Our rehabilitation clinics need a wheeled leg exoskeleton for adults who are relearning to walk.
One therapist must be able to run a whole session with it on an ordinary ward floor.

1. Patients stand 150 to 190 cm, weigh up to 100 kg, measure 350 to 420 mm across the hips, and keep their shoes on.
2. It raises a patient from sitting, with the hip joints 560 mm above the floor, to standing. While the patient walks, it then takes off any chosen share of body weight.
3. It drives hips and knees: hip from 15° back to 90° forward, knee from straight to 100°, at up to 200°/s. Toes must not drag.
4. It carries 1,000 N through the harness, 500 N on each of the patient's handholds, 500 N on one foot, and 300 N where the therapist pushes.
5. The space ahead of the patient stays open. The therapist works from behind.
6. It passes a door 1,050 mm wide and 2,000 mm high. Parked, it is at most 1,450 mm long. It weighs at most 140 kg.
7. Leg lengths and hip width change from one patient to the next within a minute, without tools.
8. It runs six hours on a charge, walking for a third of that time, with no trailing cable.
9. Patient and therapist each reach a stop. No single fault may keep a drive running after a stop. A patient can be lowered and freed when the battery is dead. IEC 80601-2-78 applies.
10. We will build 100 a year at a works cost below €30,000 each.
11. We are a sheet-metal and machining firm. We weld steel but not aluminium, and the budget pays for at most eight moulds.

The designer's answer:

**Who lifts the patient**

The first question is whether the legs can do the standing up. With the thighs level, each knee would hold about 40 kg at 0.43 m, which is 169 N m. Joints of that size are heavy and dear, and there are four of them. So a separate lift raises the patient with the soles on the floor, and the joints only swing the legs.

An overhead frame could lift, but a 190 cm patient in shoes already fills most of a 2,000 mm door, before any bar or strap above the head. A column in front would block the way. I put one column behind the patient, on a U-shaped base that is open in front. The harness and both legs hang from a carriage on the column.

The hip axis must come down to 560 mm. At the top, a 190 cm patient has hips at about 0.53 × 1,900 = 1,007 mm, plus 25 for the shoe and 18 for the sole, so 1,050. A stroke of 600 mm from 502 to 1,102 covers both.

**A long overhang on four castors**

The worst load is not the harness but a patient leaning on both grips: 1,000 N about 0.97 m ahead of the rails. That is 970 N m. The blocks stand 140 mm apart on two rails, so each sees 970 / 0.14 / 2 = 3.5 kN, a fifth of a size 20 block's rating of some 17 kN.

The base is 40 × 60 × 3 steel tube, bent in one U. With that load each front castor takes about 575 N more. With the machine's own weight it carries about 80 kg of its 100, which bends the side tube by 785 × 0.8 = 628 N m at the first cross tube: about 75 MPa.

Since we weld steel only, base, posts, carriage and handrails are steel weldments, and no aluminium piece is welded. The posts' rail seats and dowel holes are machined after welding. Motor shelf and head plate are dowelled to those same seats, which puts the screw in line with the rails.

The carriage reaches out on two 8 mm blades through 12 mm slots in the column's skin. That leaves most of the 2 mm aluminium shell closed, where one wide opening would need a bellows. The handrails are 30 × 50 × 2 tube in S355. At the flange, 500 N on a grip twists the tube by about 380 N m, and the combined stress is near 140 MPa. They ride with the carriage, so the grips suit every height of patient.

**Taking weight off, smoothly**

Patient and moving parts weigh about 1.4 kN. I rate the lift at 2.5 kN and 100 mm/s, which is 250 W. A trapezoidal screw would lock itself, but at 35% efficiency it needs 700 W and follows the pelvis badly. A 20 × 10 ball screw needs 2,500 × 0.010 / (2π × 0.9) = 4.4 N m. A 400 W servo gives about 6 through its 5:1 gearhead, and its brake holds 6.5.

A ring load cell sits between nut and carriage, and the nut block clears the nut, so all the load passes the cell. The servo holds the set relief by it.

**One joint, four times**

Hip and knee share one actuator; at 400 a year that serves the cost aim better than two tuned sizes. A leg of 16 kg with 7 kg of exoskeleton, centred 0.4 m below the hip, needs 38 N m at 25° forward. A frameless motor of 0.57 N m through a 100:1 strain wave gear at 75% gives 43 N m; the gear limits the peak to 107. At 230°/s the motor turns at 3,830 rpm, within the 4,190 that 250 W at 0.57 N m give. A planetary gear of that ratio would be longer and have backlash.

Gear, motor, brake and board stack inside a drum 95 across and 100 long. A tube through the hollow shaft carries the cables onward and brings the output angle back to the board. Steel sectors in a groove end the travel: hip −21° to 108°, knee −2° to 112°. I read torque from motor current and fit no torque sensors, again for cost.

The milled 7075 housing has a block on its rim, bored for a rod. At the knee the thigh's rod is shrunk into it. At the hip the same block is a tongue, and two M6 draw the hip arm's slit fork onto it.

**Setting the legs in a minute**

Hand clamps would mean four lengths and a width to set and read. Small gearmotors do it on Tr10x2 screws, whose 4° lead angle locks them. The thigh runs from 370 to 490 mm, and knee to sole from 420 to 590. The longest stroke, 170 mm at 4 mm/s, takes 43 s. One screw with left and right threads moves both hips, from 320 to 460 mm apart, in 42 s.

Each telescope is a 20 mm rod with a 12 mm bore; the knee's cable runs down the thigh's. The knee's peak torque bends that rod by 107 N m. Across the set-screw flats the section modulus is 644 mm³, so 166 MPa, little over half of the 300 or so at which even the soft core of hardened shaft steel yields.

**Foot and cuffs**

A driven ankle would add two actuators. I use a spring that lifts the toe: 26.5 N/mm × 11 mm × 21.5 mm = 6.3 N m, adjustable to 8.5 through the sole. The 6 mm 7075 footplate hangs from a block beside the foot; 500 N in the middle of the foot bends and twists its lug to about 120 MPa.

The shin guard sits on a 25 × 8 steel bar that slides in a sleeve. If all the knee's peak torque goes through it, 129 mm below the knee, it carries 830 N. That bends the bar by 65 N m, or about 300 MPa across the tapped hole of its knob, inside the 355 of S355.

**Covers, power and stops**

Moulds go to the outer caps and link covers, 400 each a year, to three large ABS covers and to the foam grips. The other shaped covers are printed in PA12, and the column's skin is laser cut and bent.

A 48 V, 15 Ah pack stands low in the column. Two cables hang in loops to the carriage: one serves the stop station on the handrail, and the other goes on to a hub behind the patient's back, which feeds the legs.

Stop buttons sit on the rear panel and on the right handrail. The safety relay switches two channels, each with its own contactor and wiring, and either alone stops every drive. All brakes then close. A reserve pack frees hips and knees while a release button is held, and a hand crank on the ball screw lowers the patient by 10 mm a turn.

**Building and servicing it**

Base first, then the machined spine, the lift drive, rails and carriage. The ball screw and head plate go in from above. Rails and nut block are tightened last, with the carriage run to each end. The shell slips over the blades. Pelvis and legs are built as modules, joined, then wired; covers, cuffs and harness close the job. Rear panel and actuator caps come off for service, and a stator lifts out once its rear bracket is off.

**Check against the brief**

1. Patients: met, except that a 150 cm patient's thigh, about 368 mm, is 2 mm under the shortest setting. The stop pin above the thigh's carrier must go up by 2 mm, once the room there is checked. Shoes longer than the 290 mm footplate reach over its toe.
2. Raising: met, 502 to 1,102 mm. The seat must have no back or armrests, because harness and legs need that room. Steady relief is to be tested; weight leaned on the grips also reads as relief. So the lift sinks under a patient who clutches them; in walking, control stops it a set drop below that patient's standing height; the drop is to be found by test.
3. Joints: speed and the hip's range met. The knee's range is met with the hip bent forward, but missed with the hip straight: a 190 cm patient's foot meets the column before the knee reaches 100°. Is that enough for the clinics? If not, the column must move back; how far, and what the longer overhang asks of carriage and base, has to be worked out. Holding a 100 kg patient's thigh level needs about 67 N m, so only for a short time. With the shortest thigh the knee would come within 7 mm of the grip at the hip's 108° stop, seen from the side, so control stops the hip at 100°, which leaves 43 mm. Toe lift is to be tested.
4. Loads: the sections worked out above hold: the base at 75 of S235's 235 MPa, the handrail at 140 of S355's 355, the footplate at 120 of about 460. The push handle's 22 × 2 tube sees 58 of 235 MPa at 300 N. The belts, clamps and back plate that take the harness's 1,000 N are to be proof loaded. The shin shell misses: it sees an estimated 165 MPa at peak torque, and EN 485-2 guarantees only 130 for 5052-H32. It must be of 5 mm sheet instead of 4, which makes 165 × (4/5)² = 106. The shin bar has the least in hand of the rest, and both get a load test too.
5. Therapist behind: met. Whether one therapist can run a whole session on a ward floor, strapping-in included, is to be tried. Open front: met. The grips rise straight from the rails and leave 658 mm between them; leaning in, they would leave about 0.3 m.
6. Size: met. 927 mm wide with the brake pedals swung out, about 1,590 high with the lift up, and about 1,300 long over the grips. Mass is budgeted at 110 kg; a full tally may reach 125. That would be inside 140, but the tally has still to be made.
7. Setting: met, 43 s.
8. Running time: 48 W at rest plus 100 W for a third of the time is 81 W, so 504 Wh would last 6.2 h, but only while the pack is new. At 80% of its capacity the pack must still hold 81 × 6 = 486 Wh, so it needs at least 608 Wh, or 12.7 Ah. The 15 Ah pack holds 720 Wh, which lasts 8.9 h new and 576 / 81 = 7.1 h at 80%. Both powers are estimates, to be measured; the aged pack lasts six hours at up to 96 W.
9. Stops and rescue: missed, for want of a second stop for the patient and of guards at the hip and the column's slots. The rest is provided; the single-fault behaviour and the standard are to be tested. The patient's stop is on the right handrail only, so a patient with a weak right arm has to reach across for it. The left handrail must get a stop too, in series with the first; its cable's way, and how it joins the first one's with both channels kept apart, have to be worked out. The gap behind the thigh's top closes to about 2 mm at full extension. That finger trap remains and needs more than a warning: a sewn gaiter from hip arm to thigh must close it at every angle of the hip, so that no hand gets in. Its cut and its fixings have to be worked out, and that its folds stay out of the gap is to be tested. The column's 12 mm slots let a fingertip in where the blades run; stiff lips must close them, and their shape has to be worked out. From the joint angles and the set leg lengths, control also keeps the heel off the column when the knee bends behind the body.
10. Cost: not costed, so not shown. Parts, shop hours and moulds have to be priced for 100 a year. The shared actuator, passive ankles and missing torque sensors serve it.
11. Our shop: met. No aluminium is welded, and there are six moulds.

**Hands at risk, and a lift that gives way**

The left stop, the gaiter, the slots' lips, the thicker shin shell, the higher stop pin and a column further back are not in the model that follows. All of them hold up its release, the column's unless the clinics can do without it. So does the lift's set drop, until a test has found it.

design.py (build123d, millimetres) builds the pieces and their assembly, and ends with product, the parts list, where each made piece names the folder of its shop programs. Part 1 of 6:

FILE: design.py
"""Wheeled lower limb rehabilitation exoskeleton: two powered legs and a harness on a lifting column."""

import functools
import math
from collections import defaultdict, namedtuple

from build123d import *


# The patient faces -x, the hip axis lies at x = 0. Frame pieces are drawn about the point on the floor under the hips,
# leg pieces about their joint: y up the leg, z outward from the drum's inner face.

# Axes
HIP_Z, THIGH, SHANK, LEG_Y = 982, 430, 385, 190
LIFT_RANGE, WIDTH_RANGE = (-480, 120), (-30, 40)
HIP_RANGE, KNEE_RANGE, ANKLE_RANGE = (-21, 108), (-2, 112), (-25, 15)
THIGH_RANGE, SHANK_RANGE = (-60, 60), (-25, 145)
GEAR_RATIO, BALL_LEAD, SCREW_LEAD = 100, 10, 2

# Base
TUBE_W, TUBE_H, TUBE_WALL, TUBE_R = 40, 60, 3, 6
BASE_Y, BASE_FRONT, BASE_REAR, BASE_BEND, BASE_UNDER = 385, -225, 858, 70, 115
BASE_MID, BASE_TOP, BASE_INNER = BASE_UNDER + TUBE_H / 2, BASE_UNDER + TUBE_H, BASE_Y - TUBE_W / 2
CASTOR_X, WHEEL_D, HUB_D, TRAIL = (-203, 783), 90, 72, 18
CROSS_X = (593, 766)
RAIL_CAP_PLAY = 0.8  # in the tube as rolled, EN 10219; the glue fills it
SKIN, PLATE, DRAFT = 2, 10, 0.6
DECK_FRONT, DECK_TOP = 570, BASE_TOP + SKIN
COLUMN_BOLTS = [(x, y) for x in (628, 731) for y in (-126, -45, 45, 126)]

# Column
COLUMN_FRONT, COLUMN_SEAM, PANEL_REAR, COLUMN_REAR, COLUMN_Y, COLUMN_R = 572, 650, 820, 832, 148, 60
FOOT_TOP, SHELL_TOP, REAR_TOP, CAP_TOP = DECK_TOP + 8, 1287, 1160, 1331
PANEL_KNEE, PANEL_LOW, CAP_KNEE, CAP_LOW, CAP_WALL = 709, 1173, 706, 1180, 3
SLOT_Y, SLOT_W, SLOT_Z = 60, 12, (366, 1236)
LIGHT_Z, LIGHT_END = (1306, 1316), 622
HANDLE_X, HANDLE_Y, HANDLE_Z, HANDLE_D, HANDLE_LEAN = 786, 188, (706, 1150), 22, 43
HANDLE_FEET = [(HANDLE_X, 747), (HANDLE_X - 62 * math.sin(math.radians(HANDLE_LEAN)), HANDLE_Z[1] + 62 * math.cos(math.radians(HANDLE_LEAN)))]
TABLET_FOOT, TABLET_LEAN, TABLET_W, TABLET_H = (820, 1237), 30, 228, 154

# Spine and lift, all of it
POST_X, POST_Y, POST_W, POST_TOP, RAIL_SEAT = (631, 711), 90, 40, 1280, 632
RAIL_Z, RAIL_PITCH, RAIL_H, BLOCK_Z = (395, 1235), 60, 17.5, (925, 1065)
RAIL_SCREWS = range(RAIL_Z[0] + RAIL_PITCH // 2, RAIL_Z[1], RAIL_PITCH)
BLOCK_HOLES = [(y, z) for y in (-16, 16) for z in (-18, 18)]
SCREW_X, MOTOR_SHELF_Z, BEARING_SHELF_Z, HEAD_PLATE_Z, NUT_Z = 662, 380, 460, (1240, 1255), (1030, 1075)
SPIGOT_D, SUPPORT_PCD, GEARHEAD_PCD, NUT_PCD = 40, 50, 52, 47
CELL_D, CELL_PCD, CELL_Z = 84, 74, (1010, NUT_Z[0])
COUPLING_Z, KEYS = MOTOR_SHELF_Z + 19, {14: 7, 15: 38}  # each shaft's diameter, and its key's height in the coupling
SCREW_END = COUPLING_Z + 30  # 2 off the floor of the coupling's bore; the motor's shaft stays 1 off
YOKE_T, YOKE_H, YOKE_SCREWS = 25, 40, (-12, 12)  # the bar by which motor shelf and head plate lie on the rails' seats
YOKE_Z = (MOTOR_SHELF_Z + PLATE - YOKE_H / 2, HEAD_PLATE_Z[0] + YOKE_H / 2)
BRIDGE_Y = 42
BRIDGE_PINS, BRIDGE_SCREWS = ([(SCREW_X + x, y) for x in row for y in (-BRIDGE_Y, BRIDGE_Y)] for row in ([0], [-20, 20]))
SLED_X, SLED_Z = (592.4, 602), (885, 1105)  # 10 plate, ground flat after welding
BUFFER_X, SENSOR_Y = 597, 45
NUT_BOLTS = [(y, z) for y in (-22, 22) for z in (1041, 1064)]
BRACKET_Z, BRACKET_T, STUD_X, FRONT_TAB_Y, REAR_TAB_Y = (300, 1143), 4, (724, 800), 119, 130
FRONT_TABS, REAR_TABS = ([(s * y, z) for s in (-1, 1) for z in BRACKET_Z] for y in (FRONT_TAB_Y, REAR_TAB_Y))
TRAY_X, TRAY_SCREWS = POST_X[1] + SKIN, (230, 660, 1090)
LOOP_Y, LOOP_Z, CLIP_Y, TRUNK_Z, TRUNK_D, STOP_CABLE_D, CELL_CABLE_D = 125, (972, 800), 114, 1017, 7.4, 5, 2.8
DRIVER_AT, COMPUTER_AT, RELAY_AT, POWER_Z = (45, 370), (0, 900), (-28, 755), 595
DEVICE_HOLES = [(y, z + dz) for y, z in (DRIVER_AT, COMPUTER_AT, RELAY_AT) for dz in (-62, 62)]
POWER_BOARD, HUB_BOARD, BOARD_T = (120, 140), (100, 70), 1.6
BATTERY_AT, BATTERY_HOLES = (783, -55), [(x, y) for x in (-24, 24) for y in (-62, 62)]
RESERVE_AT, RESERVE_HOLES = (785, 80), [(0, -47), (0, 47)]
PACK_SCREWS = [(at[0] + x, at[1] + y) for at, spots in ((BATTERY_AT, BATTERY_HOLES), (RESERVE_AT, RESERVE_HOLES)) for x, y in spots]
CONTROLS = STOP_AT, RESET_AT, RELEASE_AT, MAINS_AT, CHARGE_AT = (0, 1080), (-55, 1080), (55, 1080), (-20, 470), (-90, 470)
CRANK_AT, CRANK_REACH, CRANK_THROW, CRANK_HEX, CRANK_OFF = (-60, 640), 140, 125, 10, 13
CRANK_CLIPS = [(CRANK_AT[0] + 14, CRANK_AT[1] + z) for z in (45, 115)]

# Carriage and handrails
BOX_X, BOX_Y, BOX_Z, BOX_R = (365, 520), 112, (873, 1120), 40
TRIM_X, TRIM_H, TRIM_T = (430, 525), 217, 20
BLADE_T, ARM_Y, ARM_H, ARM_X = 8, 55.8, 76, (262, 470)
BLADE_BOLTS = [(x, HIP_Z + z) for x in (395, 455) for z in (-18, 24)]
BEAM_BOLTS = [(y, HIP_Z + z) for y in (-44, 44) for z in (-20, 20)]
BLADE_FRONT, BOX_SCREWS = 378, (HIP_Z - 48, HIP_Z + 50)
RAIL_X, HAND_Y, HAND_Z, HAND_FRONT = 405, 345, 1064, -250
HAND_W, HAND_H, HAND_R, HAND_WALL, HAND_BEND = 30, 50, 12, 2, 85
GRIP_BEND, GRIP_TURN, GRIP_L, GRIP_BORE, GRIP_PLATE_T = 60, 90, 242, 22, 6
FLANGE_Y, FLANGE_END, HAND_BLOCK_T, HAND_BOLTS = SLOT_Y + BLADE_T / 2, 517, 25, [(438, HAND_Z), (470, HAND_Z), (502, HAND_Z)]
STATION_X, STATION_Y, STATION_SCREWS, STATION_SEAT, LEAD_HOLE = -130, HAND_Y + HAND_W / 2, (-52, 52), 17, 10  # stop and release on the right handrail's outer side

# Pelvis and back
BACK_X, BACK_Y, BACK_Z, HEAD_Z = (189, 195), 110, (1040, 1364), (1376, 1436)
BACK_DOME, DOME_R, EAVES_Z = 8, 760, BACK_Z[1] - 3
PELVIS_REAR, PELVIS_Y, PELVIS_UNDER = 337, 150, 930
COVER_WALL = 2.5
SLIDE_W, SLIDE_H, SLIDE_L = 40, 56, 148
SLIDE_REAR = BACK_X[1] + SLIDE_W
WIDTH_SCREW_X, WIDTH_CABLE_X, WIDTH_STOP_Y = 225.5, 207, 90
SLIDE_BOLTS = [(x, y) for x in (204, 226) for y in (-18, 18)]
PLATE_BOLTS = [(y, HIP_Z + z) for y in (-128, 0, 128) for z in (-34, 34)]
PELVIS_SCREWS = [(234, HIP_Z + z) for z in (-35, 35)]
BACK_SCREWS = [(y, z) for y in (-90, 90) for z in (1053, 1325)]
HUB_Z, HUB_PLUGS = 1230, {"left": -33, "cell": -17.5, "trunk": -1, "width": 16.5, "right": 33}
HIP_BELT_Z, WAIST_WEB_Z = 966, 1123
BELT_CLAMP, CLAMP_SCREWS = (30, 44), [(0, -12), (0, 12)]
HIP_CLAMPS, WAIST_CLAMPS = [(y, HIP_BELT_Z) for y in (-36, 36)], [(y, WAIST_WEB_Z) for y in (-92, 92)]
RELIEF_W, RELIEF_L, RELIEF_DEPTH, SLIDE_RELIEFS = 15, 30, 1.5, (-32, 0, 32)  # for the hip clamps' screws, which go deeper as they squeeze the webbing
RIB_Y, RIB_T, RIB_SCREWS, RIB_BOLT_X, RIB_HEEL = 60, 12, range(1090, 1321, 75), 254, (HIP_Z + 40, HIP_Z + 54)
SHOULDER_SCREWS = {s: [(s * 58, z) for z in (1388, 1405)] for s in (-1, 1)}
HIP_ARM_H, HIP_ARM_END = 68, 240

# Actuator
DRUM_D, DRUM_L, CAP_D, ROD_D, ROD_Z = 95, 100, 80, 20, 22
SOCKET_W, SOCKET_TOP, SOCKET_Z, SOCKET_DEPTH, SET_SCREW_IN = 38, 69, (6, 39), 21, 10
ROD_SEAT, ROD_FLAT = 19.9, 9  # the rod is shrunk in, 0.06 tight; its flats from the axis
RING_Z, LID_SCREWS = (6, 14), [(0, -26), (0, 26)]
CAP_SCREW_PCD, CAP_SCREW_ANGLES = 84, (102, 270)
OUTPUT_D, OUTPUT_PCD, SPLINE_D, SPLINE_PCD, SPLINE_Z = 90, 84, 70, 62, (30, 37.5)  # strain wave gear size 20
STATOR_D, STATOR_Z, STACK_Z, BRAKE_Z, BRAKE_PCD = 60, (44, 64), (47, 61), (70, 81), 42
HOUSING_END, FLANGE_UNDER, SPLINE_HEADS = 66.8, 67, 40  # the rear bracket bears on the stator, not on the housing
BEARING_Z, BOARD_Z, BOARD_D, BOARD_PCD = (22, 64), 85, 75, 67
BRAKE_HUB_Z, DISC_Z, TUBE_BEARING_Z, SLEEVE_D, SLEEVE_STEP = (70.4, 74.4), (71.5, 73), (78.2, 82.2), 21, 79.5
POLE_PAIR, POLE_PAIRS, TRACK_PITCH, CHIP_H, AIR_GAP = 2.56, {"output": 32, "motor": 64}, 3.6, 0.9, 0.3  # iC-MU and its nonius rings
CHIP_R = {shaft: pairs * POLE_PAIR / math.tau - TRACK_PITCH / 2 for shaft, pairs in POLE_PAIRS.items()}  # midway between master and nonius track
MAGNET_TOP = BOARD_Z - CHIP_H - AIR_GAP
STOP_SWING, STOP_W, STOP_Z = 110, 6, (29.5, 34.5)
PHASE_AT, PHASE_PADS, BRAKE_LEAD_AT, TUBE_D, TUBE_Z = (26, 0), (32.5, 0), (-32.5, 0), 11.98, (14.5, MAGNET_TOP)

# Link
LINK_TOP, LINK_END, LINK_WIDEST, LINK_HALF = -55, -285, -115, (45, 47, 36)
LINK_FACE, LINK_SPLIT, EDGE_BREAK = 2, 28, 2
LINK_CROWN = [(-55, 55), (-85, 59), (-115, 60), (-160, 59), (-205, 56), (-250, 52), (-285, 47)]
STRIP_SCREWS = [(x, y) for x in (-15, 15) for y in (-88, -195)]
GUIDE_SCREWS, NECK_HALF = [(-15, -267), (15, -267)], 30
CUFF_Y = {"thigh": -244, "shank": -129}
ROOM_TOP, LINK_FLOOR, STRIP_Z, STRIP_HALF, RIB_HALF = -62, 4.5, (7, 10), 22, 18.5
GUIDE_Y, CARRIER_H, CARRIER_Y = (-282, -252), 20, {"thigh": -140, "shank": -87}
THIGH_STOPS = [(-14, CARRIER_Y["thigh"] - THIGH_RANGE[0] + 2), (-14, CARRIER_Y["thigh"] - THIGH_RANGE[1] - CARRIER_H - 2)]
EAR_Y, SCREW_FOOT, END_PLAY = (-28, -16), GUIDE_Y[1] - 11, 0.5
CARRIER_TOP, EAR_X, PINCH_SCREWS = 36, 32.5, [(-11.1, -5.5), (-11.1, -14.5)]
HOME_W, HOME_L, HOME_GAP, FLAG_W, FLAG_T = 6, 25, 0.6, 8, 1  # the switches are sure of steel to 1.3, and see their flags over the last 5 of travel
HOME_X, WIDTH_HOME_Y = EAR_X + FLAG_T + HOME_GAP + HOME_W / 2, 18
HOME_Y = {limb: CARRIER_Y[limb] - span[0] + EAR_Y[1] - 4 for limb, span in (("thigh", THIGH_RANGE), ("shank", SHANK_RANGE))}
LEAD_X, LEAD_Z, MODULE, TEETH, MOUNT_Y = 23, 20, 0.5, 36, (-75, -69)
EAR_TOP = LEAD_Z + 9  # the carrier's ear passes under the setting motor
GROOVE_X, GROOVE_TOP = (7, 18), STRIP_Z[1] + 1  # the carrier passes over the tips of the strip's screws
CENTRES = MODULE * TEETH
MOUNT_SCREWS, COVER_SCREWS, TONGUE_AT = [(36.5, 17), (36.5, 24)], [(-16, 33), (16, 33)], (-36, 22)
WIRE_WAY = [(0, 0), (-8.5, -16, 8), (-8.5, -50, 8), (-28, -70)]

# Ankle and foot
ANKLE_SOCKET, ANKLE_DEPTH, FORK_Z, BLOCK_HALF, ANKLE_Z, ANKLE_PIN = 45, 28, (7, 37), 35, (0.5, 43.5), 12
HUB_HALF, TAIL_Z, NOSE_AT, NOSE_D = 10.7, (13.5, 30.5), (21.5, 3), 10
POCKET_HALF, TAIL_WALL, POCKET_FLOORS, PLUG_Y = 28, 6, (-14, -35), (-65, -55)
SOLE_Y, FOOT_T, TREAD_T, INSOLE_T = -66, 6, 6, 6
TOE_X, HEEL_X, FOOT_MID, FOOT_HALF = -228, 62, -63, 62
FOOT_BOLTS = [(x, z) for x in (-28, 28) for z in (7.5, 36.5)]
WRAP_AT, WRAP_LEAN, WRAP_L, WRAP_HALF, WRAP_T, WRAP_STRAPS = (-189, 16), 15, 112, 53, 4, (19, 93)

# Cuffs: x forward to back, y inward from the link's inner face
CUFF_BAR_H, CUFF_BAR_T, CUFF_H, WEB_T = 25, 5, 92, 2
WEB_R, WEB_PLY, WEB_TURN, BAR_T = 3, 2.2, 6.1, 4  # webbing's tightest bend; from layer to layer where it is doubled, and round a bar; a buckle's bar
THIGH_BACK, SHIN_FRONT, KNOB_X, CUFF_MID = 99, -127, -127, 82
CUFF_BOLTS = {"thigh": [(-10, 0), (10, 0)], "shank": [(x, z) for x in (-10, 10) for z in (-18, 18)]}
SHIN_BAR_X, SHIN_BAR_T, SLEEVE_X, SLEEVE_T, SLEEVE_HALF, INDEX_X = (-150, 24), 8, (-59, 22), 12, 24, -53
SLEEVE_PLAY = 0.3  # over the largest bright flat 25x8 h11, EN 10278
CUFF_SETTINGS = range(0, 65, 8)  # the shin liner stands 112 to 48 before the line from knee to ankle

X, Y, Z = Vector(1, 0, 0), Vector(0, 1, 0), Vector(0, 0, 1)
ADD, CUT, KEEP, TOOL = Mode.ADD, Mode.SUBTRACT, Mode.INTERSECT, Mode.PRIVATE
SIDES = (-1, 1)
PITCH = {2: 0.4, 2.5: 0.45, 3: 0.5, 4: 0.7, 5: 0.8, 6: 1, 8: 1.25, 10: 1.5, 12: 1.75, 22: 1.5}
CLEAR = {2: 2.4, 2.5: 2.9, 3: 3.4, 4: 4.5, 5: 5.5, 6: 6.6, 8: 9, 10: 11, 12: 13}

STEEL, S355, STAINLESS, ALLOY = "mild steel S235", "structural steel S355", "stainless steel 304", "alloy steel 42CrMo4"
AL6061, AL7075, AL5052 = "aluminium 6061-T6", "aluminium 7075-T6", "aluminium 5052-H32"
WHITE, BLACK, ANODISED = "#f0f0f1 paint", "#25262a paint", "#222327 anodised aluminium"
PADDING, WEBBING = "#3a3a3d fabric", "#222225 fabric"
BLACK_PLASTIC, DARK_PLASTIC, GREY_PLASTIC, WHITE_PLASTIC = "#1c1c1e plastic", "#25262a plastic", "#d5d5d7 plastic", "#f0f0f1 plastic"


# ---------------------------------------------------------------- Features

PIECES, SHOP = {}, {}  # the bill of materials; each made piece's holes, folds and bends, for its programs
drawing = []


def piece(name, **entry):
    """Enters a piece in the bill of materials, and keeps the features that its function draws."""
    def enter(function):
        @functools.cache
        def build():
            drawing.append({"holes": [], "entry": entry})
            part = function()
            SHOP[build] = drawing.pop()
            return part
        PIECES[name] = entry
        build.title = name
        return build
    return enter


def made(name, material, finish, **more):
    return piece(name, folder=name.lower().replace(" ", "_"), material=material, finish=finish, **more)


def bought(name, unit, material, finish, grams, **more):
    return piece(name, bought=unit, material=material, finish=finish, grams=grams, **more)


def polar(d, angle, u=0, v=0):
    return u + d / 2 * math.cos(math.radians(angle)), v + d / 2 * math.sin(math.radians(angle))


def circle_of(d, count, first, u=0, v=0):
    return [polar(d, first + k * 360 / count, u, v) for k in range(count)]


def corners_of(size, inset, u=0, v=0):
    return [(u + a * (size[0] / 2 - inset), v + b * (size[1] / 2 - inset)) for a in SIDES for b in SIDES]


def plane(axis, level):
    """The sketch plane square to an axis: (y, z) across x, (x, z) across y, (x, y) across z."""
    return {"x": Plane.YZ.offset(level), "y": Plane.XZ.offset(-level), "z": Plane.XY.offset(level)}[axis]


def on(axis, level, points):
    return [plane(axis, level).from_local_coords(tuple(p)) for p in points]


def course(corners, closed):
    """Lines (two points) and tangent arcs (three points) through corners (u, v) or (u, v, radius)."""
    spots, turns = [Vector(*c[:2]) for c in corners], []
    for k, corner in enumerate(corners):
        if len(corner) < 3 or not corner[2]:
            turns.append([spots[k]])
            continue
        back, ahead = (spots[k - 1] - spots[k]).normalized(), (spots[(k + 1) % len(spots)] - spots[k]).normalized()
        half, r = math.radians(back.get_angle(ahead)) / 2, corner[2]
        turns.append([spots[k] + back * (r / math.tan(half)), spots[k] + (back + ahead).normalized() * (r / math.sin(half) - r), spots[k] + ahead * (r / math.tan(half))])
    legs = []
    for k, turn in enumerate(turns):
        if len(turn) == 3:
            legs.append(turn)
        following = turns[(k + 1) % len(turns)][0]
        if (closed or k + 1 < len(turns)) and (following - turn[-1]).length > 1e-6:
            legs.append([turn[-1], following])
    return legs


def curve(corners, closed=False):
    return [Edge.make_line(*leg) if len(leg) == 2 else Edge.make_three_point_arc(*leg) for leg in course(corners, closed)]


def outline(*corners):
    with BuildSketch() as sketch:
        make_face(curve(corners, True))
    return sketch.sketch


def rect(u0, u1, v0, v1, r=0):
    return outline((u0, v0, r), (u1, v0, r), (u1, v1, r), (u0, v1, r))


def oblong(w, h, r=0, u=0, v=0):
    return rect(u - w / 2, u + w / 2, v - h / 2, v + h / 2, r)


def discs(d, points=((0, 0),)):
    with BuildSketch() as sketch:
        with Locations(*points):
            Circle(d / 2)
    return sketch.sketch


def beside(corners, by):
    """The line that runs so far to the left of another."""
    spots, line = [Vector(*c[:2]) for c in corners], []
    ways = [(b - a).normalized() for a, b in zip(spots, spots[1:])]
    for k, corner in enumerate(corners):
        before, after = ways[max(k - 1, 0)], ways[min(k, len(ways) - 1)]
        p = spots[k] + Z.cross(before + after) * (by / (1 + before.dot(after)))
        line.append((p.X, p.Y, *[r - by * math.copysign(1, before.cross(after).Z) for r in corner[2:]]))
    return line


def ribbon(corners, width):
    """A band of even width along a centre line."""
    return outline(*beside(corners, width / 2), *beside(corners, -width / 2)[::-1])


def slab(sketch, axis, start, end, mode=ADD):
    """Extrudes a sketch along an axis, from one level to another."""
    return extrude(plane(axis, start) * sketch, amount=end - start, dir={"x": X, "y": Y, "z": Z}[axis], mode=mode)


def lean(depth, angle=DRAFT):
    return depth * math.tan(math.radians(angle))


def cored(room, slide=None):
    """Hollows a moulding: the mould's core fills this room, or a slide that draws out along a way."""
    drawing[-1].setdefault("cores", []).append((room, slide))
    add(room, mode=CUT)


def spin(*profile, at=Location(), mode=ADD):
    """Revolves corners (diameter, z) or (diameter, z, radius) about z."""
    section = at * (Plane.XZ * outline(*[(c[0] / 2, *c[1:]) for c in profile]))
    revolve(section, Axis.Z.located(at), mode=mode)


def ring(bore, d, start, end, at=Location(), mode=ADD):
    spin((bore, start), (d, start), (d, end), (bore, end), at=at, mode=mode)


def along(point, way):
    """The place at a point whose z runs along a way."""
    return Plane(Vector(point), z_dir=way).location


def rim(part, axis, end):
    return part.faces().sort_by(axis)[end].outer_wire().edges()


def holes(part, points, way, d, depth, kind="drill", blind=False, head=None, sink=None, pitch=None):
    """Holes from a face: drilled, flat-bottomed, reamed or tapped; head is a counterbore (d, depth), sink a countersink's d."""
    notes, points = drawing[-1], [Vector(p) for p in points]
    notes.setdefault("blank", part.part)
    pitch = pitch or PITCH.get(d)
    core = round(d - pitch, 2) if kind == "tap" else d
    drilled = depth + 3 * pitch if kind == "tap" and blind else depth
    mouth = [(head[0], 0), head, (d, head[1])] if head else [(sink, 0), (d, (sink - d) / 2)] if sink else [(d, 0)]
    foot = [(core, depth), (core, drilled)] if drilled > depth else []
    tip = drilled + (0.182 * core if blind and kind != "flat" else 0)
    with BuildPart(mode=TOOL) as tool:
        spin((0, 0), *mouth, (d, depth), *foot, (0, tip))
    add([along(p, way) * tool.part for p in points], mode=CUT)
    for p in points:
        notes["holes"].append({"at": p, "way": way, "d": d, "depth": depth, "kind": kind, "blind": blind, "head": head, "sink": sink, "pitch": pitch, "core": core, "drilled": drilled})
        if kind == "tap" and "bought" in notes["entry"]:
            thread(False, d, p, p + way * depth, pitch)


def machined(part, sketch, axis, start, end):
    """A cut that is made by itself, after the rest: a seat on a weldment, a rod's flat, a clamp's slit."""
    drawing[-1].setdefault("blank", part.part)
    cut = slab(sketch, axis, start, end, TOOL)
    drawing[-1].setdefault("cuts", []).append(cut)
    add(cut, mode=CUT)


def thread(male, d, start, end, pitch=None):
    drawing[-1]["entry"].setdefault("threads", []).append({"male": male, "d": d, "pitch": pitch or PITCH[d], "from": list(start), "to": list(end)})


def fold(part, corners, t, axis, *edges, round_ends=0, onward=()):
    """Sheet or webbing of thickness t along a centre line. edges: (low, high), or rows (share of the length, low, high). onward: more corners, between the last row's edges."""
    drawing[-1]["fold"] = ([*corners[:-1], *onward] if onward else corners, t, axis)
    slab(ribbon(corners, t), axis, min(e[-2] for e in edges) - (len(edges) > 1), max(e[-1] for e in edges) + (len(edges) > 1))
    line, across = Wire(curve(corners)), {"x": X, "y": Y, "z": Z}[axis]
    if len(edges) > 1:
        frames = []
        for a, b in zip(edges, edges[1:]):
            count = 1 + int((line % a[0]).get_angle(line % b[0]) / 10)
            for k in range(count + (b is edges[-1])):
                share, low, high = (u + (v - u) * k / count for u, v in zip(a, b))
                inner, outer = on(axis, 0, [line @ share + Z.cross(line % share) * (s * (t / 2 + 5)) for s in SIDES])
                frames.append(Wire.make_polygon([inner + across * low, outer + across * low, outer + across * high, inner + across * high]))
        add(Solid.make_loft(frames, ruled=True), mode=KEEP)
    if onward:
        slab(ribbon([corners[-1], *onward], t), axis, *edges[-1][-2:])
    if round_ends:
        tips = [on(axis, level, [end])[0] for end, row in ((corners[0], edges[0]), (corners[-1], edges[-1])) for level in row[-2:]]
        fillet([part.edges().sort_by(lambda e: (e.center() - tip).length)[0] for tip in tips], round_ends)


def drape(here, width, faces, end):
    """Straight webbing from a plane (x along it, z its face). It runs on until it meets each of faces (plane, radius), rolls onto it, and ends at a height."""
    notes, length = {"start": here, "width": width, "rolls": []}, 0
    section = lambda at, across: [at.origin + across * (a * width / 2 / across.dot(at.y_dir)) + at.z_dir * (b * WEB_T / 2) for a, b in ((-1, -1), (1, -1), (1, 1), (-1, 1))]
    flat = lambda corners: Face(Wire.make_polygon(corners))
    straight = lambda a, b: [flat([a[k - 1], a[k], b[k], b[k - 1]]) for k in range(4)]
    skin = [flat(last := section(here, here.y_dir))]
    for face, r in faces:
        axis, angle = here.z_dir.cross(face.z_dir).normalized(), here.z_dir.get_angle(face.z_dir)
        square, up = axis.cross(here.x_dir).length, math.copysign(1, axis.cross(here.x_dir).dot(here.z_dir))
        feed, arc = (face.origin - here.origin).dot(face.z_dir) / here.x_dir.dot(face.z_dir) - setback(r, angle) / square, r * math.radians(angle) / square
        centre, stations = here.origin + here.x_dir * feed + here.z_dir * (up * r), []
        for share in (k / 6 for k in range(7)):
            x_dir, z_dir = (v.rotate(Axis((0, 0, 0), axis), angle * share) for v in (here.x_dir, here.z_dir))
            stations.append(Plane(centre - z_dir * (up * r) + axis * (axis.dot(x_dir) * arc * share), x_dir=x_dir, z_dir=z_dir))
        sections = [section(at, axis) for at in stations]
        edges = [Edge.make_spline(corners, [stations[0].x_dir, stations[-1].x_dir]) for corners in zip(*sections)]
        skin += straight(last, sections[0]) + [Face.make_surface_from_curves(edges[k - 1], edges[k]) for k in range(4)]
        notes["rolls"].append((length + feed + arc / 2, axis.dot(here.x_dir) / axis.dot(here.y_dir), up * angle, r))
        here, last, length = stations[-1], sections[-1], length + feed + arc
    feed = (end - here.origin.Z) / here.x_dir.Z
    tip = section(here.shift_origin(here.origin + here.x_dir * feed), here.y_dir)
    add(Solid(Shell([*skin, *straight(last, tip), flat(tip)])))
    drawing[-1]["drape"] = {**notes, "length": length + feed}


def route(start, heading, toward, moves):
    """The section planes of a tube before each move (FEED length, TURN angle, BEND angle radius) and at its end, with each bend's axis."""
    here, stations = Plane(Vector(start), x_dir=toward, z_dir=heading), []
    for word, *values in moves:
        axis = Axis(here.origin + toward * values[1], here.z_dir.cross(toward)) if word == "BEND" else None
        stations.append((here, axis))
        if word == "FEED":
            here = here.offset(values[0])
        elif word == "TURN":
            toward = toward.rotate(Axis((0, 0, 0), here.z_dir), values[0])
        else:
            x_dir, z_dir, toward = (v.rotate(Axis((0, 0, 0), axis.direction), values[0]) for v in (here.x_dir, here.z_dir, toward))
            here = Plane(axis.position - toward * values[1], x_dir=x_dir, z_dir=z_dir)
    return stations + [(here, None)]


def stock(section):
    """The sketch of a stock section: box (w, h, wall, r), rect (w, h, r) or tube (d, wall)."""
    drawing[-1]["section"] = section
    with BuildSketch() as sketch:
        for inset, mode in ((0, ADD), (section.get("wall"), CUT))[:1 + ("wall" in section)]:
            if section["type"] == "tube":
                Circle(section["d"] / 2 - inset, mode=mode)
            else:
                RectangleRounded(section["w"] - 2 * inset, section["h"] - 2 * inset, section["r"] - inset, mode=mode)
    return sketch.sketch


def bend(section, start, heading, toward, moves):
    drawing[-1]["bend"] = (start, heading, toward, moves)
    sketch = stock(section)
    for (here, axis), (word, *values) in zip(route(start, heading, toward, moves), moves):
        if word == "FEED":
            extrude(here * sketch, amount=values[0], dir=here.z_dir)
        elif word == "BEND":
            revolve(here * sketch, axis, values[0])


def setback(radius, angle):
    return radius * math.tan(math.radians(angle / 2))


def gear_outline():
    """Involute teeth of 20 degrees with 0.05 of backlash; one tooth is centred on +x."""
    pitch_d, involute = MODULE * TEETH, lambda a: math.tan(a) - a
    base_d = pitch_d * math.cos(math.radians(20))
    half = lambda d: math.degrees((math.pi * MODULE / 2 - 0.05) / pitch_d + involute(math.radians(20)) - involute(math.acos(min(base_d / d, 1))))
    flank = [pitch_d - 2.5 * MODULE, pitch_d, pitch_d + 2 * MODULE]
    with BuildSketch() as sketch:
        with BuildLine():
            for middle in range(0, 360, 360 // TEETH):
                rise, fall = ([polar(d, middle + s * half(d)) for d in flank] for s in SIDES)
                ThreePointArc(*rise)
                Line(rise[-1], fall[-1])
                ThreePointArc(*fall[::-1])
                Line(fall[0], polar(flank[0], middle + 360 / TEETH - half(flank[0])))
        make_face()
    return sketch.sketch


def crown(rows, base, fullness=3):
    """Lofts a crowned body along y through rows (y, middle x, half width, top z); its flat side lies at z = base."""
    sections = []
    for y, middle, half, top in rows:
        with BuildSketch(plane("y", y), mode=TOOL) as section:
            with BuildLine():
                arch = []
                for k in range(13):
                    u, v = polar(2, 15 * k)
                    reach = (abs(u) ** fullness + abs(v) ** fullness) ** (-1 / fullness)
                    arch.append((middle + (half - lean(top - base, 1.5) * v * reach) * u * reach, base + (top - base) * v * reach))
                Spline(*arch, tangents=((-lean(1, 1.5), 1), (-lean(1, 1.5), -1)))
                Line(arch[-1], arch[0])
            make_face()
        sections.append(section.sketch.face().outer_wire())
    return Solid.make_loft(sections)


# ---------------------------------------------------------------- Base

BASE_TUBE = {"type": "box", "w": TUBE_W, "h": TUBE_H, "wall": TUBE_WALL, "r": TUBE_R}


@made("Base frame", STEEL, WHITE)
def make_base_frame():
    leg, corner = ("FEED", BASE_REAR - BASE_BEND - BASE_FRONT), ("BEND", 90, BASE_BEND)
    with BuildPart() as p:
        bend(BASE_TUBE, (BASE_FRONT, -BASE_Y, BASE_MID), X, Y, [leg, corner, ("FEED", 2 * (BASE_Y - BASE_BEND)), corner, leg])
        castors = [(x, s * BASE_Y) for x in CASTOR_X for s in SIDES]
        holes(p, on("z", BASE_UNDER, castors), Z, 24, TUBE_WALL)
        holes(p, on("z", BASE_TOP, castors), -Z, 8, TUBE_WALL)  # plug weld, dressed flush
    return p.part


@made("Cross tube", STEEL, WHITE)
def make_cross_tube():
    with BuildPart() as p:
        slab(stock(BASE_TUBE), "x", -BASE_INNER, BASE_INNER)
        holes(p, [(0, 0, -TUBE_H / 2)], Z, 5, TUBE_WALL)  # weld vent
    return p.part


@made("Bed plate", STEEL, WHITE)
def make_bed_plate():
    with BuildPart() as p:
        slab(rect(CROSS_X[0] + TUBE_W / 2, CROSS_X[1] - TUBE_W / 2, -COLUMN_Y, COLUMN_Y, 2), "z", BASE_TOP - PLATE, BASE_TOP)
        slab(rect(648, 711, -110, 110, 15), "z", BASE_TOP - PLATE, BASE_TOP, CUT)
        holes(p, on("z", BASE_TOP, COLUMN_BOLTS), -Z, 10, PLATE, "tap")
    return p.part


@made("Castor boss", STEEL, WHITE)
def make_castor_boss():
    with BuildPart() as p:
        spin((0, 0), (23.8, 0), (23.8, 36), (16, TUBE_H - TUBE_WALL), (7.8, TUBE_H - TUBE_WALL), (7.8, TUBE_H), (0, TUBE_H))
        holes(p, [(0, 0, 0)], Z, 12, 28, "tap", blind=True)  # castor stem M12
    return p.part


@made("Rail cap", "PA12", WHITE)
def make_rail_cap():
    with BuildPart() as p:
        slab(oblong(TUBE_W, TUBE_H, TUBE_R), "x", -10, 0)
        fillet(rim(p, Axis.X, 0), 5)
        slab(oblong(TUBE_W - 2 * TUBE_WALL - RAIL_CAP_PLAY, TUBE_H - 2 * TUBE_WALL - RAIL_CAP_PLAY, 3), "x", 0, 8)
        slab(oblong(TUBE_W - 12, TUBE_H - 12, 2), "x", -6, 8, CUT)
    return p.part


@made("Deck", STEEL, BLACK)
def make_deck():
    rear, half, r = BASE_REAR - TUBE_W / 2, BASE_INNER - 0.5, BASE_BEND - TUBE_W / 2
    with BuildPart() as p:
        fold(p, [(DECK_FRONT + 1, BASE_UNDER - 3), (DECK_FRONT + 1, DECK_TOP - 1, 3), (rear, DECK_TOP - 1)], SKIN, "y", (-half, half))
        fillet(p.edges().filter_by(Axis.Z).group_by(Axis.X)[-1], r)
        slab(discs(CLEAR[10], COLUMN_BOLTS), "z", BASE_TOP, DECK_TOP, CUT)
    return p.part


CASTOR, BRAKE_CASTOR = "twin-wheel medical castor 90, stem M12x25, 100 kg", "twin-wheel medical castor 90 with total brake, stem M12x25, 100 kg"


def castor_stem():
    with BuildPart() as p:
        spin((0, 90), (18, 90), (18, 94), (12, 94), (12, 109), (32, 109), (32, BASE_UNDER), (12, BASE_UNDER), (12, BASE_UNDER + 25), (0, BASE_UNDER + 25))
        thread(True, 12, (0, 0, BASE_UNDER), (0, 0, BASE_UNDER + 25))
    return p.part


def castor_fork(pedal):  # the brake pedal is drawn in one with the fork
    axle = [(TRAIL, WHEEL_D / 2)]
    with BuildPart() as p:
        slab(rect(-15, 36, -18, 18, 17), "z", 72, 108.9)
        for s in SIDES:
            slab(discs(WHEEL_D + 3, axle), "y", s * 9.5, s * 20, CUT)
        slab(discs(WHEEL_D - 8, axle), "y", -9.5, 9.5)
        if pedal:
            slab(outline((-10, 60), (-46, 64, 2), (-46, 70, 2), (-10, 72)), "y", -9, 9)
            slab(outline((40, 72), (78, 70, 2), (78, 76, 2), (34, 82)), "y", -9, 9)
        spin((0, 89.9), (18.2, 89.9), (18.2, 94.1), (12.1, 94.1), (12.1, 109), (0, 109), mode=CUT)
        slab(discs(10.1, axle), "y", -10, 10, CUT)
    return p.part


def castor_wheels():
    half = [(10, 9.7), (HUB_D, 9.7), (HUB_D, 29), (HUB_D - 8, 31.5, 10), (0, 33)]
    with BuildPart() as p:
        spin(*half, *[(c[0], -c[1], *c[2:]) for c in half[::-1]])
    return p.part


def castor_tyre():
    with BuildPart() as p:
        spin((HUB_D, 10.5), (WHEEL_D, 10.5, 5), (WHEEL_D, 29.5, 5), (HUB_D, 29.5))
    return p.part


@bought("Castor stem", CASTOR, "steel", WHITE_PLASTIC, 90)
def make_castor_stem():
    return castor_stem()


@bought("Castor fork", CASTOR, "PA6", WHITE_PLASTIC, 150)
def make_castor_fork():
    return castor_fork(False)


@bought("Castor wheels", CASTOR, "PA6", WHITE_PLASTIC, 170)
def make_castor_wheels():
    return castor_wheels()


@bought("Castor tyre", CASTOR, "TPU", "black rubber", 45)
def make_castor_tyre():
    return castor_tyre()


@bought("Brake castor stem", BRAKE_CASTOR, "steel", WHITE_PLASTIC, 90)
def make_brake_castor_stem():
    return castor_stem()


@bought("Brake castor fork", BRAKE_CASTOR, "PA6", WHITE_PLASTIC, 190)
def make_brake_castor_fork():
    return castor_fork(True)


@bought("Brake castor wheels", BRAKE_CASTOR, "PA6", WHITE_PLASTIC, 170)
def make_brake_castor_wheels():
    return castor_wheels()


@bought("Brake castor tyre", BRAKE_CASTOR, "TPU", "black rubber", 45)
def make_brake_castor_tyre():
    return castor_tyre()


# ---------------------------------------------------------------- Spine and lift

@made("Foot plate", STEEL, BLACK)
def make_foot_plate():
    front, rear, half = COLUMN_FRONT + 3, COLUMN_REAR - 3, COLUMN_Y - 3
    with BuildPart() as p:
        slab(outline((front, -half, COLUMN_R - 3), (rear, -half, 4), (rear, half, 4), (front, half, COLUMN_R - 3)), "z", DECK_TOP, FOOT_TOP)
        for window in (rect(750, 815, 42, 118, 12), rect(750, 815, -100, -10, 12), rect(648, 711, -52, 52, 12)):
            slab(window, "z", DECK_TOP, FOOT_TOP, CUT)
        slab(discs(CLEAR[10], COLUMN_BOLTS), "z", DECK_TOP, FOOT_TOP, CUT)
        holes(p, on("z", FOOT_TOP, PACK_SCREWS), -Z, 4, FOOT_TOP - DECK_TOP, "tap")
    return p.part


@made("Post", STEEL, BLACK)
def make_post():
    depth, wall, face = POST_X[1] - POST_X[0], 5, RAIL_SEAT - sum(POST_X) / 2
    with BuildPart() as p:
        slab(stock({"type": "box", "w": depth, "h": POST_W, "wall": wall, "r": 7.5}), "z", FOOT_TOP, POST_TOP)
        machined(p, rect(-19, 19, YOKE_Z[0] - YOKE_H, POST_TOP + 12, 10), "x", -depth / 2, face)  # both posts' seats and their dowel holes in one set-up, after welding
        holes(p, [(face, 0, z) for z in RAIL_SCREWS], X, 5, wall - 1, "tap")  # profile rail size 20, M5 at 60
        holes(p, [(face, 0, z + dz) for z in YOKE_Z for dz in YOKE_SCREWS], X, 6, wall - 1, "tap")
        holes(p, [(face, 0, z) for z in YOKE_Z], X, 8, wall - 1, "ream")
        holes(p, [(depth / 2, 0, z) for z in TRAY_SCREWS], -X, 4, wall, "tap")
    return p.part


@made("Post tie", STEEL, BLACK)
def make_post_tie():
    with BuildPart() as p:
        slab(rect(-POST_Y - 6, POST_Y + 6, HEAD_PLATE_Z[0] - 50, HEAD_PLATE_Z[0], 3), "x", POST_X[1], POST_X[1] + 5)
    return p.part


SUPPORT_SCREWS, MOTOR_SCREWS = circle_of(SUPPORT_PCD, 4, 45, SCREW_X), circle_of(GEARHEAD_PCD, 4, 45, SCREW_X)


def yoke_holes(z, offsets=(0,)):
    return on("x", RAIL_SEAT - YOKE_T, [(s * POST_Y, z + dz) for s in SIDES for dz in offsets])


def shelf(part, face, back, yoke):
    """A plate between the posts, dowelled to the rails' seats so that its bore lies in line with the rails. The buffer stands on its face."""
    front, wide, way, t = RAIL_SEAT - YOKE_T, POST_Y + 13, Z * math.copysign(1, back - face), abs(back - face)
    half = [(BUFFER_X - 12, 58, 5), (front, 58, 8.5), (front, wide, 2), (RAIL_SEAT, wide, 1), (RAIL_SEAT, 58, 8.5), (SCREW_X + 34, 58, 5)]
    slab(outline(*half, *[(x, -y, r) for x, y, r in half[::-1]]), "z", yoke - YOKE_H / 2, yoke + YOKE_H / 2)
    for room in (rect(BUFFER_X - 20, front, -wide, wide), rect(RAIL_SEAT, POST_X[1], -wide, wide), discs(64, [(SCREW_X, 0)])):
        slab(room, "z", back, back + way.Z * YOKE_H, CUT)
    holes(part, [(SCREW_X, 0, face)], way, SPIGOT_D, t, "seat")
    holes(part, [(BUFFER_X, 0, face)], way, 6, t, "tap")
    holes(part, [(BUFFER_X, SENSOR_Y, face)], way, 8, t, "tap", pitch=1)
    holes(part, yoke_holes(yoke, YOKE_SCREWS), X, CLEAR[6], YOKE_T)
    holes(part, yoke_holes(yoke), X, 8, YOKE_T, "ream")


@made("Head plate", AL6061, "aluminium")
def make_head_plate():
    low, high = HEAD_PLATE_Z
    with BuildPart() as p:
        shelf(p, low, high, YOKE_Z[1])
        holes(p, on("z", low, SUPPORT_SCREWS), Z, 5, high - low, "tap")  # FK15
    return p.part


@made("Motor shelf", AL6061, "aluminium")
def make_motor_shelf():
    top = MOTOR_SHELF_Z + PLATE
    with BuildPart() as p:
        shelf(p, top, MOTOR_SHELF_Z, YOKE_Z[0])
        holes(p, on("z", top, MOTOR_SCREWS), -Z, CLEAR[5], PLATE)
        holes(p, on("z", top, BRIDGE_SCREWS), -Z, 5, PLATE, "tap")
        holes(p, on("z", top, BRIDGE_PINS), -Z, 5, PLATE, "ream")
    return p.part


@made("Bearing shelf", AL6061, "aluminium")
def make_bearing_shelf():  # a bridge over the coupling, dowelled to the motor shelf
    foot, top, leg, toe = MOTOR_SHELF_Z + PLATE, BEARING_SHELF_Z + PLATE, (24, 30), BRIDGE_Y + 8
    half = [(leg[0], BEARING_SHELF_Z, 6.5), (leg[0], foot), (toe, foot), (toe, foot + PLATE, 1), (leg[1], foot + PLATE, 6.5), (leg[1], top, 2)]
    with BuildPart() as p:
        slab(outline(*half, *[(-y, z, *r) for y, z, *r in half[::-1]]), "x", SCREW_X - 28, SCREW_X + 28)
        holes(p, [(SCREW_X, 0, top)], -Z, SPIGOT_D, PLATE + 1, "seat")
        holes(p, on("z", top, SUPPORT_SCREWS), -Z, 5, PLATE + 1, "tap")  # FF15
        holes(p, on("z", foot, BRIDGE_SCREWS), Z, CLEAR[5], PLATE)
        holes(p, on("z", foot, BRIDGE_PINS), Z, 5, PLATE, "ream")
    return p.part


@made("Panel bracket", STEEL, BLACK)
def make_panel_bracket():
    front, rear, side = COLUMN_SEAM + BRACKET_T / 2, COLUMN_REAR - SKIN - BRACKET_T / 2, COLUMN_Y - SKIN - BRACKET_T / 2
    with BuildPart() as p:
        fold(p, [(front, POST_Y + POST_W / 2), (front, side, 6), (rear, side, 6), (rear, REAR_TAB_Y - 6)], BRACKET_T, "z", (-12, 12))
        slab(discs(5.5, [(x, 0) for x in STUD_X]), "y", side - 2, side + 2, CUT)
        slab(discs(5, [(FRONT_TAB_Y, 0)]), "x", front - 2, front + 2, CUT)
        holes(p, [(COLUMN_REAR - SKIN, REAR_TAB_Y, 0)], -X, 4, BRACKET_T, "tap")
    return p.part


HANDLE_BRACKET_T = 6


def handle_bracket(x):
    """Takes a push handle's foot past the thin side panel to the post."""
    root, side = POST_X[1] - 16, COLUMN_Y - SKIN - HANDLE_BRACKET_T / 2
    with BuildPart() as p:
        fold(p, [(root, POST_Y + POST_W / 2), (root, side, 9), (x + 15, side)], HANDLE_BRACKET_T, "z", (-22, 22))
        slab(discs(7.5, [(x, 0)]), "y", side - 4, side + 4, CUT)
    return p.part


@made("Lower handle bracket", STEEL, BLACK)
def make_lower_handle_bracket():
    return handle_bracket(HANDLE_FEET[0][0])


@made("Upper handle bracket", STEEL, BLACK)
def make_upper_handle_bracket():
    return handle_bracket(HANDLE_FEET[1][0])


GUIDE = "profile rail guide size 20, 840 long, with two slim blocks tapped M5 on 32x36"


@bought("Guide rail", GUIDE, "steel", "steel", 1850)
def make_guide_rail():
    half = [(0, 10), (-8, 10), (-10, 7.5), (-12, 10), (-RAIL_H, 10)]
    with BuildPart() as p:
        slab(outline(*half, *[(x, -y) for x, y in half[::-1]]), "z", *RAIL_Z)
        holes(p, [(-RAIL_H, 0, z) for z in RAIL_SCREWS], X, 6, RAIL_H, head=(9.5, 8.5))
    return p.part


@bought("Guide block", GUIDE, "steel", "steel", 300)
def make_guide_block():
    half = [(0, 10.05), (-8.02, 10.05), (-10, 7.58), (-11.98, 10.05), (-RAIL_H - 0.05, 10.05)]
    with BuildPart() as p:
        slab(rect(-30, -4.6, -22, 22, 1), "z", -38.75, 38.75)
        slab(outline(*half, *[(x, -y) for x, y in half[::-1]]), "z", -40, 40, CUT)
        holes(p, on("x", -30, BLOCK_HOLES), X, 5, 7.5, "tap")
    return p.part


def keyway(d, z):
    """For a parallel key 5x5x14, DIN 6885."""
    slab(oblong(5, 14.2, 2.49, 0, z), "x", d / 2 - 3, d / 2, CUT)


@bought("Shaft key", "parallel key 5x5x14, DIN 6885 A", "steel", "steel", 2.5)
def make_shaft_key():
    with BuildPart() as p:
        slab(oblong(5, 14, 2.49), "x", -3, 2)
    return p.part


BALL_SCREW = "ball screw 20x10 with flange nut and safety nut, ends machined with keyway and hexagon"


@bought("Ball screw", BALL_SCREW, "steel", "steel", 1900)
def make_ball_screw():
    low, high, top = BEARING_SHELF_Z + PLATE + 9, HEAD_PLATE_Z[1] - 17, HEAD_PLATE_Z[1] + 27
    with BuildPart() as p:
        spin((0, SCREW_END), (15, SCREW_END), (15, low), (20, low), (20, high), (15, high), (15, top), (0, top))
        slab(hexagon(CRANK_HEX), "z", top, top + 14)  # for the hand crank
        keyway(15, COUPLING_Z + KEYS[15])
        thread(True, 15, (0, 0, top - 14), (0, 0, top), 1)
    return p.part


@bought("Ball nut", BALL_SCREW, "steel", "steel", 350)
def make_ball_nut():
    with BuildPart() as p:
        spin((20.1, -10), (58, -10), (58, 0), (35.96, 0), (35.96, 56), (20.1, 56))
        slab(oblong(60, 44), "z", -10, 56, KEEP)
        holes(p, on("z", -10, [polar(NUT_PCD, a) for a in (45, 135, 225, 315)]), Z, CLEAR[6], 10)
    return p.part


FIXED_SUPPORT, LOOSE_SUPPORT = "bearing unit FK15 with paired angular contact bearings", "bearing unit FF15 with floating ball bearing"

def support(flange, spigot):
    with BuildPart() as p:
        slab(oblong(52, 52, 8), "z", 0, flange)
        slab(discs(SPIGOT_D), "z", -spigot, 0)
        slab(discs(22.1), "z", -spigot, flange, CUT)
        ring(0, 26.1, -2.05, 2.05, mode=CUT)
        holes(p, on("z", flange, circle_of(SUPPORT_PCD, 4, 45)), -Z, CLEAR[5], flange, head=(9.5, flange - 6))
    return p.part


def support_race(flange, spigot):
    with BuildPart() as p:
        spin((15, -spigot), (22, -spigot), (22, -2), (26, -2), (26, 2), (22, 2), (22, flange), (15, flange))
    return p.part


@bought("Fixed support", FIXED_SUPPORT, "steel", "blackened steel", 330)
def make_fixed_support():
    return support(15, 17)


@bought("Fixed support race", FIXED_SUPPORT, "steel", "steel", 50)
def make_fixed_support_race():
    return support_race(16, 17)


@bought("Floating support", LOOSE_SUPPORT, "steel", "blackened steel", 200)
def make_floating_support():
    return support(9, 8)


@bought("Floating support race", LOOSE_SUPPORT, "steel", "steel", 25)
def make_floating_support_race():
    return support_race(9, 8)


@bought("Lock nut", "bearing lock nut M15x1", "steel", "blackened steel", 18)
def make_lock_nut():
    with BuildPart() as p:
        slab(oblong(22, 22, 4), "z", 0, 8)
        holes(p, [(0, 0, 0)], Z, 15, 8, "tap", pitch=1)
    return p.part


SERVO = "servo motor 48 V 400 W with 1.3 N m brake, absolute encoder and keyed 5:1 planetary gearhead"


@bought("Lift motor", SERVO, "steel", BLACK, 2500)
def make_lift_motor():
    with BuildPart() as p:
        slab(oblong(60, 60, 7), "z", -185, -50)
        spin((0, -50), (60, -50), (60, 0), (SPIGOT_D, 0), (SPIGOT_D, 3), (14.1, 3), (14.1, -19.9), (20.1, -19.9), (20.1, -30.1), (0, -30.1))
        holes(p, on("z", 0, circle_of(GEARHEAD_PCD, 4, 45)), -Z, 5, 9, "tap")
    return p.part


@bought("Lift motor shaft", SERVO, "steel", "steel", 100)
def make_lift_motor_shaft():
    with BuildPart() as p:
        spin((0, -30), (20, -30), (20, -20), (14, -20), (14, 35), (0, 35))
        keyway(14, COUPLING_Z + KEYS[14] - MOTOR_SHELF_Z)
    return p.part


@bought("Coupling", "jaw coupling 34x45 with keyways and set screws, bores 14 and 15, 12 N m", "aluminium", "aluminium", 90)
def make_coupling():
    with BuildPart() as p:
        spin((14, 0), (34, 0), (34, 17), (31, 17), (31, 28), (34, 28), (34, 45), (15, 45), (15, 28), (8, 28), (8, 17), (14, 17))
        for d, z in KEYS.items():
            slab(oblong(5.02, 19, 0, 0, z), "x", 0, d / 2 + 2.3, CUT)
        holes(p, [(17, 0, z) for z in KEYS.values()], -X, 6, 8, "tap")
    return p.part


@bought("Buffer", "polyurethane buffer 20x15, 90 Shore A, with stud M6x10", "rubber", "black rubber", 12)
def make_buffer():
    with BuildPart() as p:
        spin((0, -10), (6, -10), (6, 0), (20, 0), (20, 15, 2), (0, 15))
        thread(True, 6, (0, 0, 0), (0, 0, -10))
    return p.part


@bought("Limit switch", "inductive proximity switch M8x1 with lock nut, range 6 mm, normally closed, 10 to 30 V", "stainless steel", "steel", 20)
def make_limit_switch():
    with BuildPart() as p:
        slab(discs(8), "z", -20, 11)  # 4 below the buffer, which gives 3 under the lift's rated force
        slab(hexagon(13), "z", 0, 4)
        thread(True, 8, (0, 0, 0), (0, 0, -20), 1)
    return p.part


def eared(half, low, high, tip, ear):
    """A plate with an ear on each side for the clamp of a hanging cable."""
    side = [(half, low, 5), (half, ear - 14, 5), (tip, ear - 14, 5), (tip, ear + 14, 5), (half, ear + 14, 5), (half, high, 5)]
    return outline(*side, *[(-y, z, r) for y, z, r in side[::-1]])


@made("Carriage plate", STEEL, BLACK)
def make_carriage_plate():
    (low, high), ear, faces = SLED_Z, LOOP_Z[0], (SLED_X[0], SLED_X[0] + PLATE)
    with BuildPart() as p:
        slab(eared(115, low, high, 126, ear), "x", *faces)
        slab(rect(-38, 38, low + 22, NUT_Z[0] - 12, 12), "x", *faces, CUT)
        for s in SIDES:
            slab(oblong(37, 20, 6, s * 68.5, TRUNK_Z), "x", *faces, CUT)
        machined(p, rect(-126, 126, low, high), "x", SLED_X[1], faces[1])  # one flat for the four blocks and the nut block
        holes(p, on("x", SLED_X[0], [(s * POST_Y + y, z + dz) for s in SIDES for z in BLOCK_Z for y, dz in BLOCK_HOLES]), X, CLEAR[5], PLATE)
        holes(p, on("x", SLED_X[0], NUT_BOLTS), X, CLEAR[8], PLATE)
        holes(p, [(SLED_X[0], s * CLIP_Y, ear) for s in SIDES], X, 4, PLATE, "tap")
    return p.part


@made("Blade", STEEL, BLACK)
def make_blade():
    root, half = SLED_X[0], BLADE_T / 2
    with BuildPart() as p:
        slab(outline((root, 905), (root, TRUNK_Z - 7), (530, TRUNK_Z - 7, 6), (530, TRUNK_Z + 7, 6), (root, TRUNK_Z + 7), (root, 1090), (BLADE_FRONT, 1090, 12), (BLADE_FRONT, 920, 8), (410, 920, 10), (430, 940, 10), (480, 925, 30)), "y", -half, half)
        slab(discs(CLEAR[12], HAND_BOLTS), "y", -half, half, CUT)
        slab(rect(485, 555, 948, 985, 15), "y", -half, half, CUT)
        slab(discs(LEAD_HOLE, [(RAIL_X, HAND_Z)]), "y", -half, half, CUT)
        slab(discs(CLEAR[10], BLADE_BOLTS), "y", -half, half, CUT)
        holes(p, [(BLADE_FRONT, 0, z) for z in BOX_SCREWS], X, 4, 9, "tap", blind=True)
    return p.part


@made("Nut block", AL6061, "aluminium")
def make_nut_block():
    half = CELL_D / 2
    with BuildPart() as p:
        slab(outline((SLED_X[1], -half, 1), (SCREW_X + half, -half, 30), (SCREW_X + half, half, 30), (SLED_X[1], half, 1)), "z", *NUT_Z)
        slab(discs(38, [(SCREW_X, 0)]), "z", *NUT_Z, CUT)  # clear of the nut, so that all load passes the cell
        holes(p, on("z", NUT_Z[0], circle_of(CELL_PCD, 4, 45, SCREW_X)), Z, 5, 13, "tap", blind=True)
        holes(p, on("x", SLED_X[1], NUT_BOLTS), X, 8, 18, "tap", blind=True)
    return p.part


@bought("Load cell", "ring load cell 84x36x20, 5 kN, 350 ohm bridge, for a flange nut", "aluminium", "aluminium", 230)
def make_load_cell():
    low, high = CELL_Z
    with BuildPart() as p:
        spin((36, low), (58, low), (58, low + 7), (64, low + 7), (64, low + 1), (CELL_D, low + 1), (CELL_D, high), (64, high), (64, high - 7), (58, high - 7), (58, high - 1), (36, high - 1))
        holes(p, on("z", low, circle_of(NUT_PCD, 4, 45)), Z, 6, 12, "tap")
        holes(p, on("z", low, circle_of(CELL_PCD, 4, 45)), Z, CLEAR[5], high - low)
    return p.part


@bought("Hand crank", "hand crank 125 with long shank and 10 mm hexagon socket", "steel", "blackened steel", 260)
def make_hand_crank():  # 40 N on its grip wind the loaded lift down through its closed brake
    corners = [(0, 24), (0, CRANK_REACH, 14), (CRANK_THROW, CRANK_REACH, 14), (CRANK_THROW, CRANK_REACH + 20)]
    with BuildPart() as p:
        sweep(plane("z", 24) * discs(10), plane("x", 0) * Wire(curve(corners)))
        ring(0, 16, 0, 24)
        slab(hexagon(CRANK_HEX + 0.15), "z", 0, 15, CUT)
        spin((0, 0), (20, 0, 2), (20, 80, 6), (0, 80), at=Pos(0, *corners[-1]))
    return p.part


@bought("Crank clip", "screw-down tool clip for 10 mm", "PA6", BLACK_PLASTIC, 3)
def make_crank_clip():
    with BuildPart() as p:
        slab(outline((0, 5), (3, 5), (3, -7.5), (CRANK_OFF + 4, -7.5, 1), (CRANK_OFF + 4, -20.5, 1), (0, -20.5)), "z", -6, 6)
        slab(discs(9.96, [(CRANK_OFF, -14)]), "z", -6, 6, CUT)
        slab(oblong(20, 9, 0, CRANK_OFF, -14), "z", -6, 6, CUT)
        holes(p, [(0, 0, 0)], X, CLEAR[4], 3)
    return p.part


# ---------------------------------------------------------------- Electrics in the column

@made("Tray", AL5052, "aluminium")
def make_tray():
    half, ear, faces = POST_Y + POST_W / 2 - 4, LOOP_Z[1], (POST_X[1], TRAY_X)
    with BuildPart() as p:
        slab(eared(half, 200, 1120, 132, ear), "x", *faces)
        slab(rect(-5, 64, 212, 290, 10), "x", *faces, CUT)
        slab(discs(CLEAR[4], [(s * POST_Y, z) for s in SIDES for z in TRAY_SCREWS]), "x", *faces, CUT)
        slab(discs(5.4, [*DEVICE_HOLES, *[(s * CLIP_Y, ear) for s in SIDES]]), "x", *faces, CUT)
        slab(discs(4.2, corners_of(POWER_BOARD, 5, 0, POWER_Z)), "x", *faces, CUT)
    return p.part


def flanged_box(width, depth):
    """A device on the tray: x stands off the tray."""
    slab(oblong(width, 110, 3), "x", 0, depth)
    slab(oblong(24, 138, 3), "x", 0, 2)
    slab(discs(CLEAR[4], [(0, -62), (0, 62)]), "x", 0, 2, CUT)
    for k in range(-3, 4):
        slab(oblong(4, 112, 0, k * width / 8), "x", depth - 4, depth, CUT)


@bought("Lift driver", "CANopen servo driver 48 V 15 A with two-channel safe torque off, brake output and braking resistor", "aluminium", BLACK, 380)
def make_lift_driver():
    with BuildPart() as p:
        flanged_box(84, 44)
    return p.part


@bought("Computer", "fanless computer 12 V 12 W with CAN, USB and a watchdog relay", "aluminium", "aluminium", 650)
def make_computer():
    with BuildPart() as p:
        flanged_box(120, 44)
    return p.part


@bought("Safety relay", "two-channel safety relay 12 V with monitored reset and feedback loop, three force-guided NO outputs of 6 A", "PA6", "#e0b820 plastic", 190)
def make_safety_relay():
    with BuildPart() as p:
        flanged_box(45, 70)
    return p.part


@bought("Reserve pack", "lithium-ion pack 48 V 2.5 Ah with protection board", "ABS", "#24508c plastic", 700)
def make_reserve_pack():
    with BuildPart() as p:
        slab(oblong(60, 80, 6), "z", 0, 72)
        slab(oblong(40, 106, 4), "z", 0, 3)
        holes(p, on("z", 0, RESERVE_HOLES), Z, CLEAR[4], 3)
    return p.part


@bought("Battery", "lithium-ion pack 48 V 15 Ah with protection board, fuse and thermistor", "ABS", "#24508c plastic", 3500)
def make_battery():
    with BuildPart() as p:
        slab(oblong(78, 110, 6), "z", 0, 195)
        slab(oblong(64, 138, 4), "z", 0, 3)
        holes(p, on("z", 0, BATTERY_HOLES), Z, CLEAR[4], 3)
    return p.part


def plain_board(size, *pegs):
    with BuildPart() as p:
        slab(oblong(*size, 3), "z", 0, BOARD_T)
        slab(discs(3.2, corners_of(size, 5)), "z", 0, BOARD_T, CUT)
        for peg in pegs:
            slab(discs(3, [peg]), "z", 0, BOARD_T, CUT)
    return p.part


@made("Power board", "FR4", "green plastic")
def make_power_board():
    return plain_board(POWER_BOARD)


@made("Hub board", "FR4", "green plastic")
def make_hub_board():
    return plain_board(HUB_BOARD, *[(HUB_PLUGS[name] + y, -29.8) for name, pegs in (("left", [0]), ("right", [0]), ("trunk", [-2.35, 2.35])) for y in pegs])  # Micro-Fit pegs


def panel_part(*head):
    """A control for a 22 mm panel hole (IEC 60947-5-1)."""
    spin((0, -36), (19, -36), (19, -12), (22, -12), (22, 0), *head)
    thread(True, 22, (0, 0, 0), (0, 0, -12), 1)
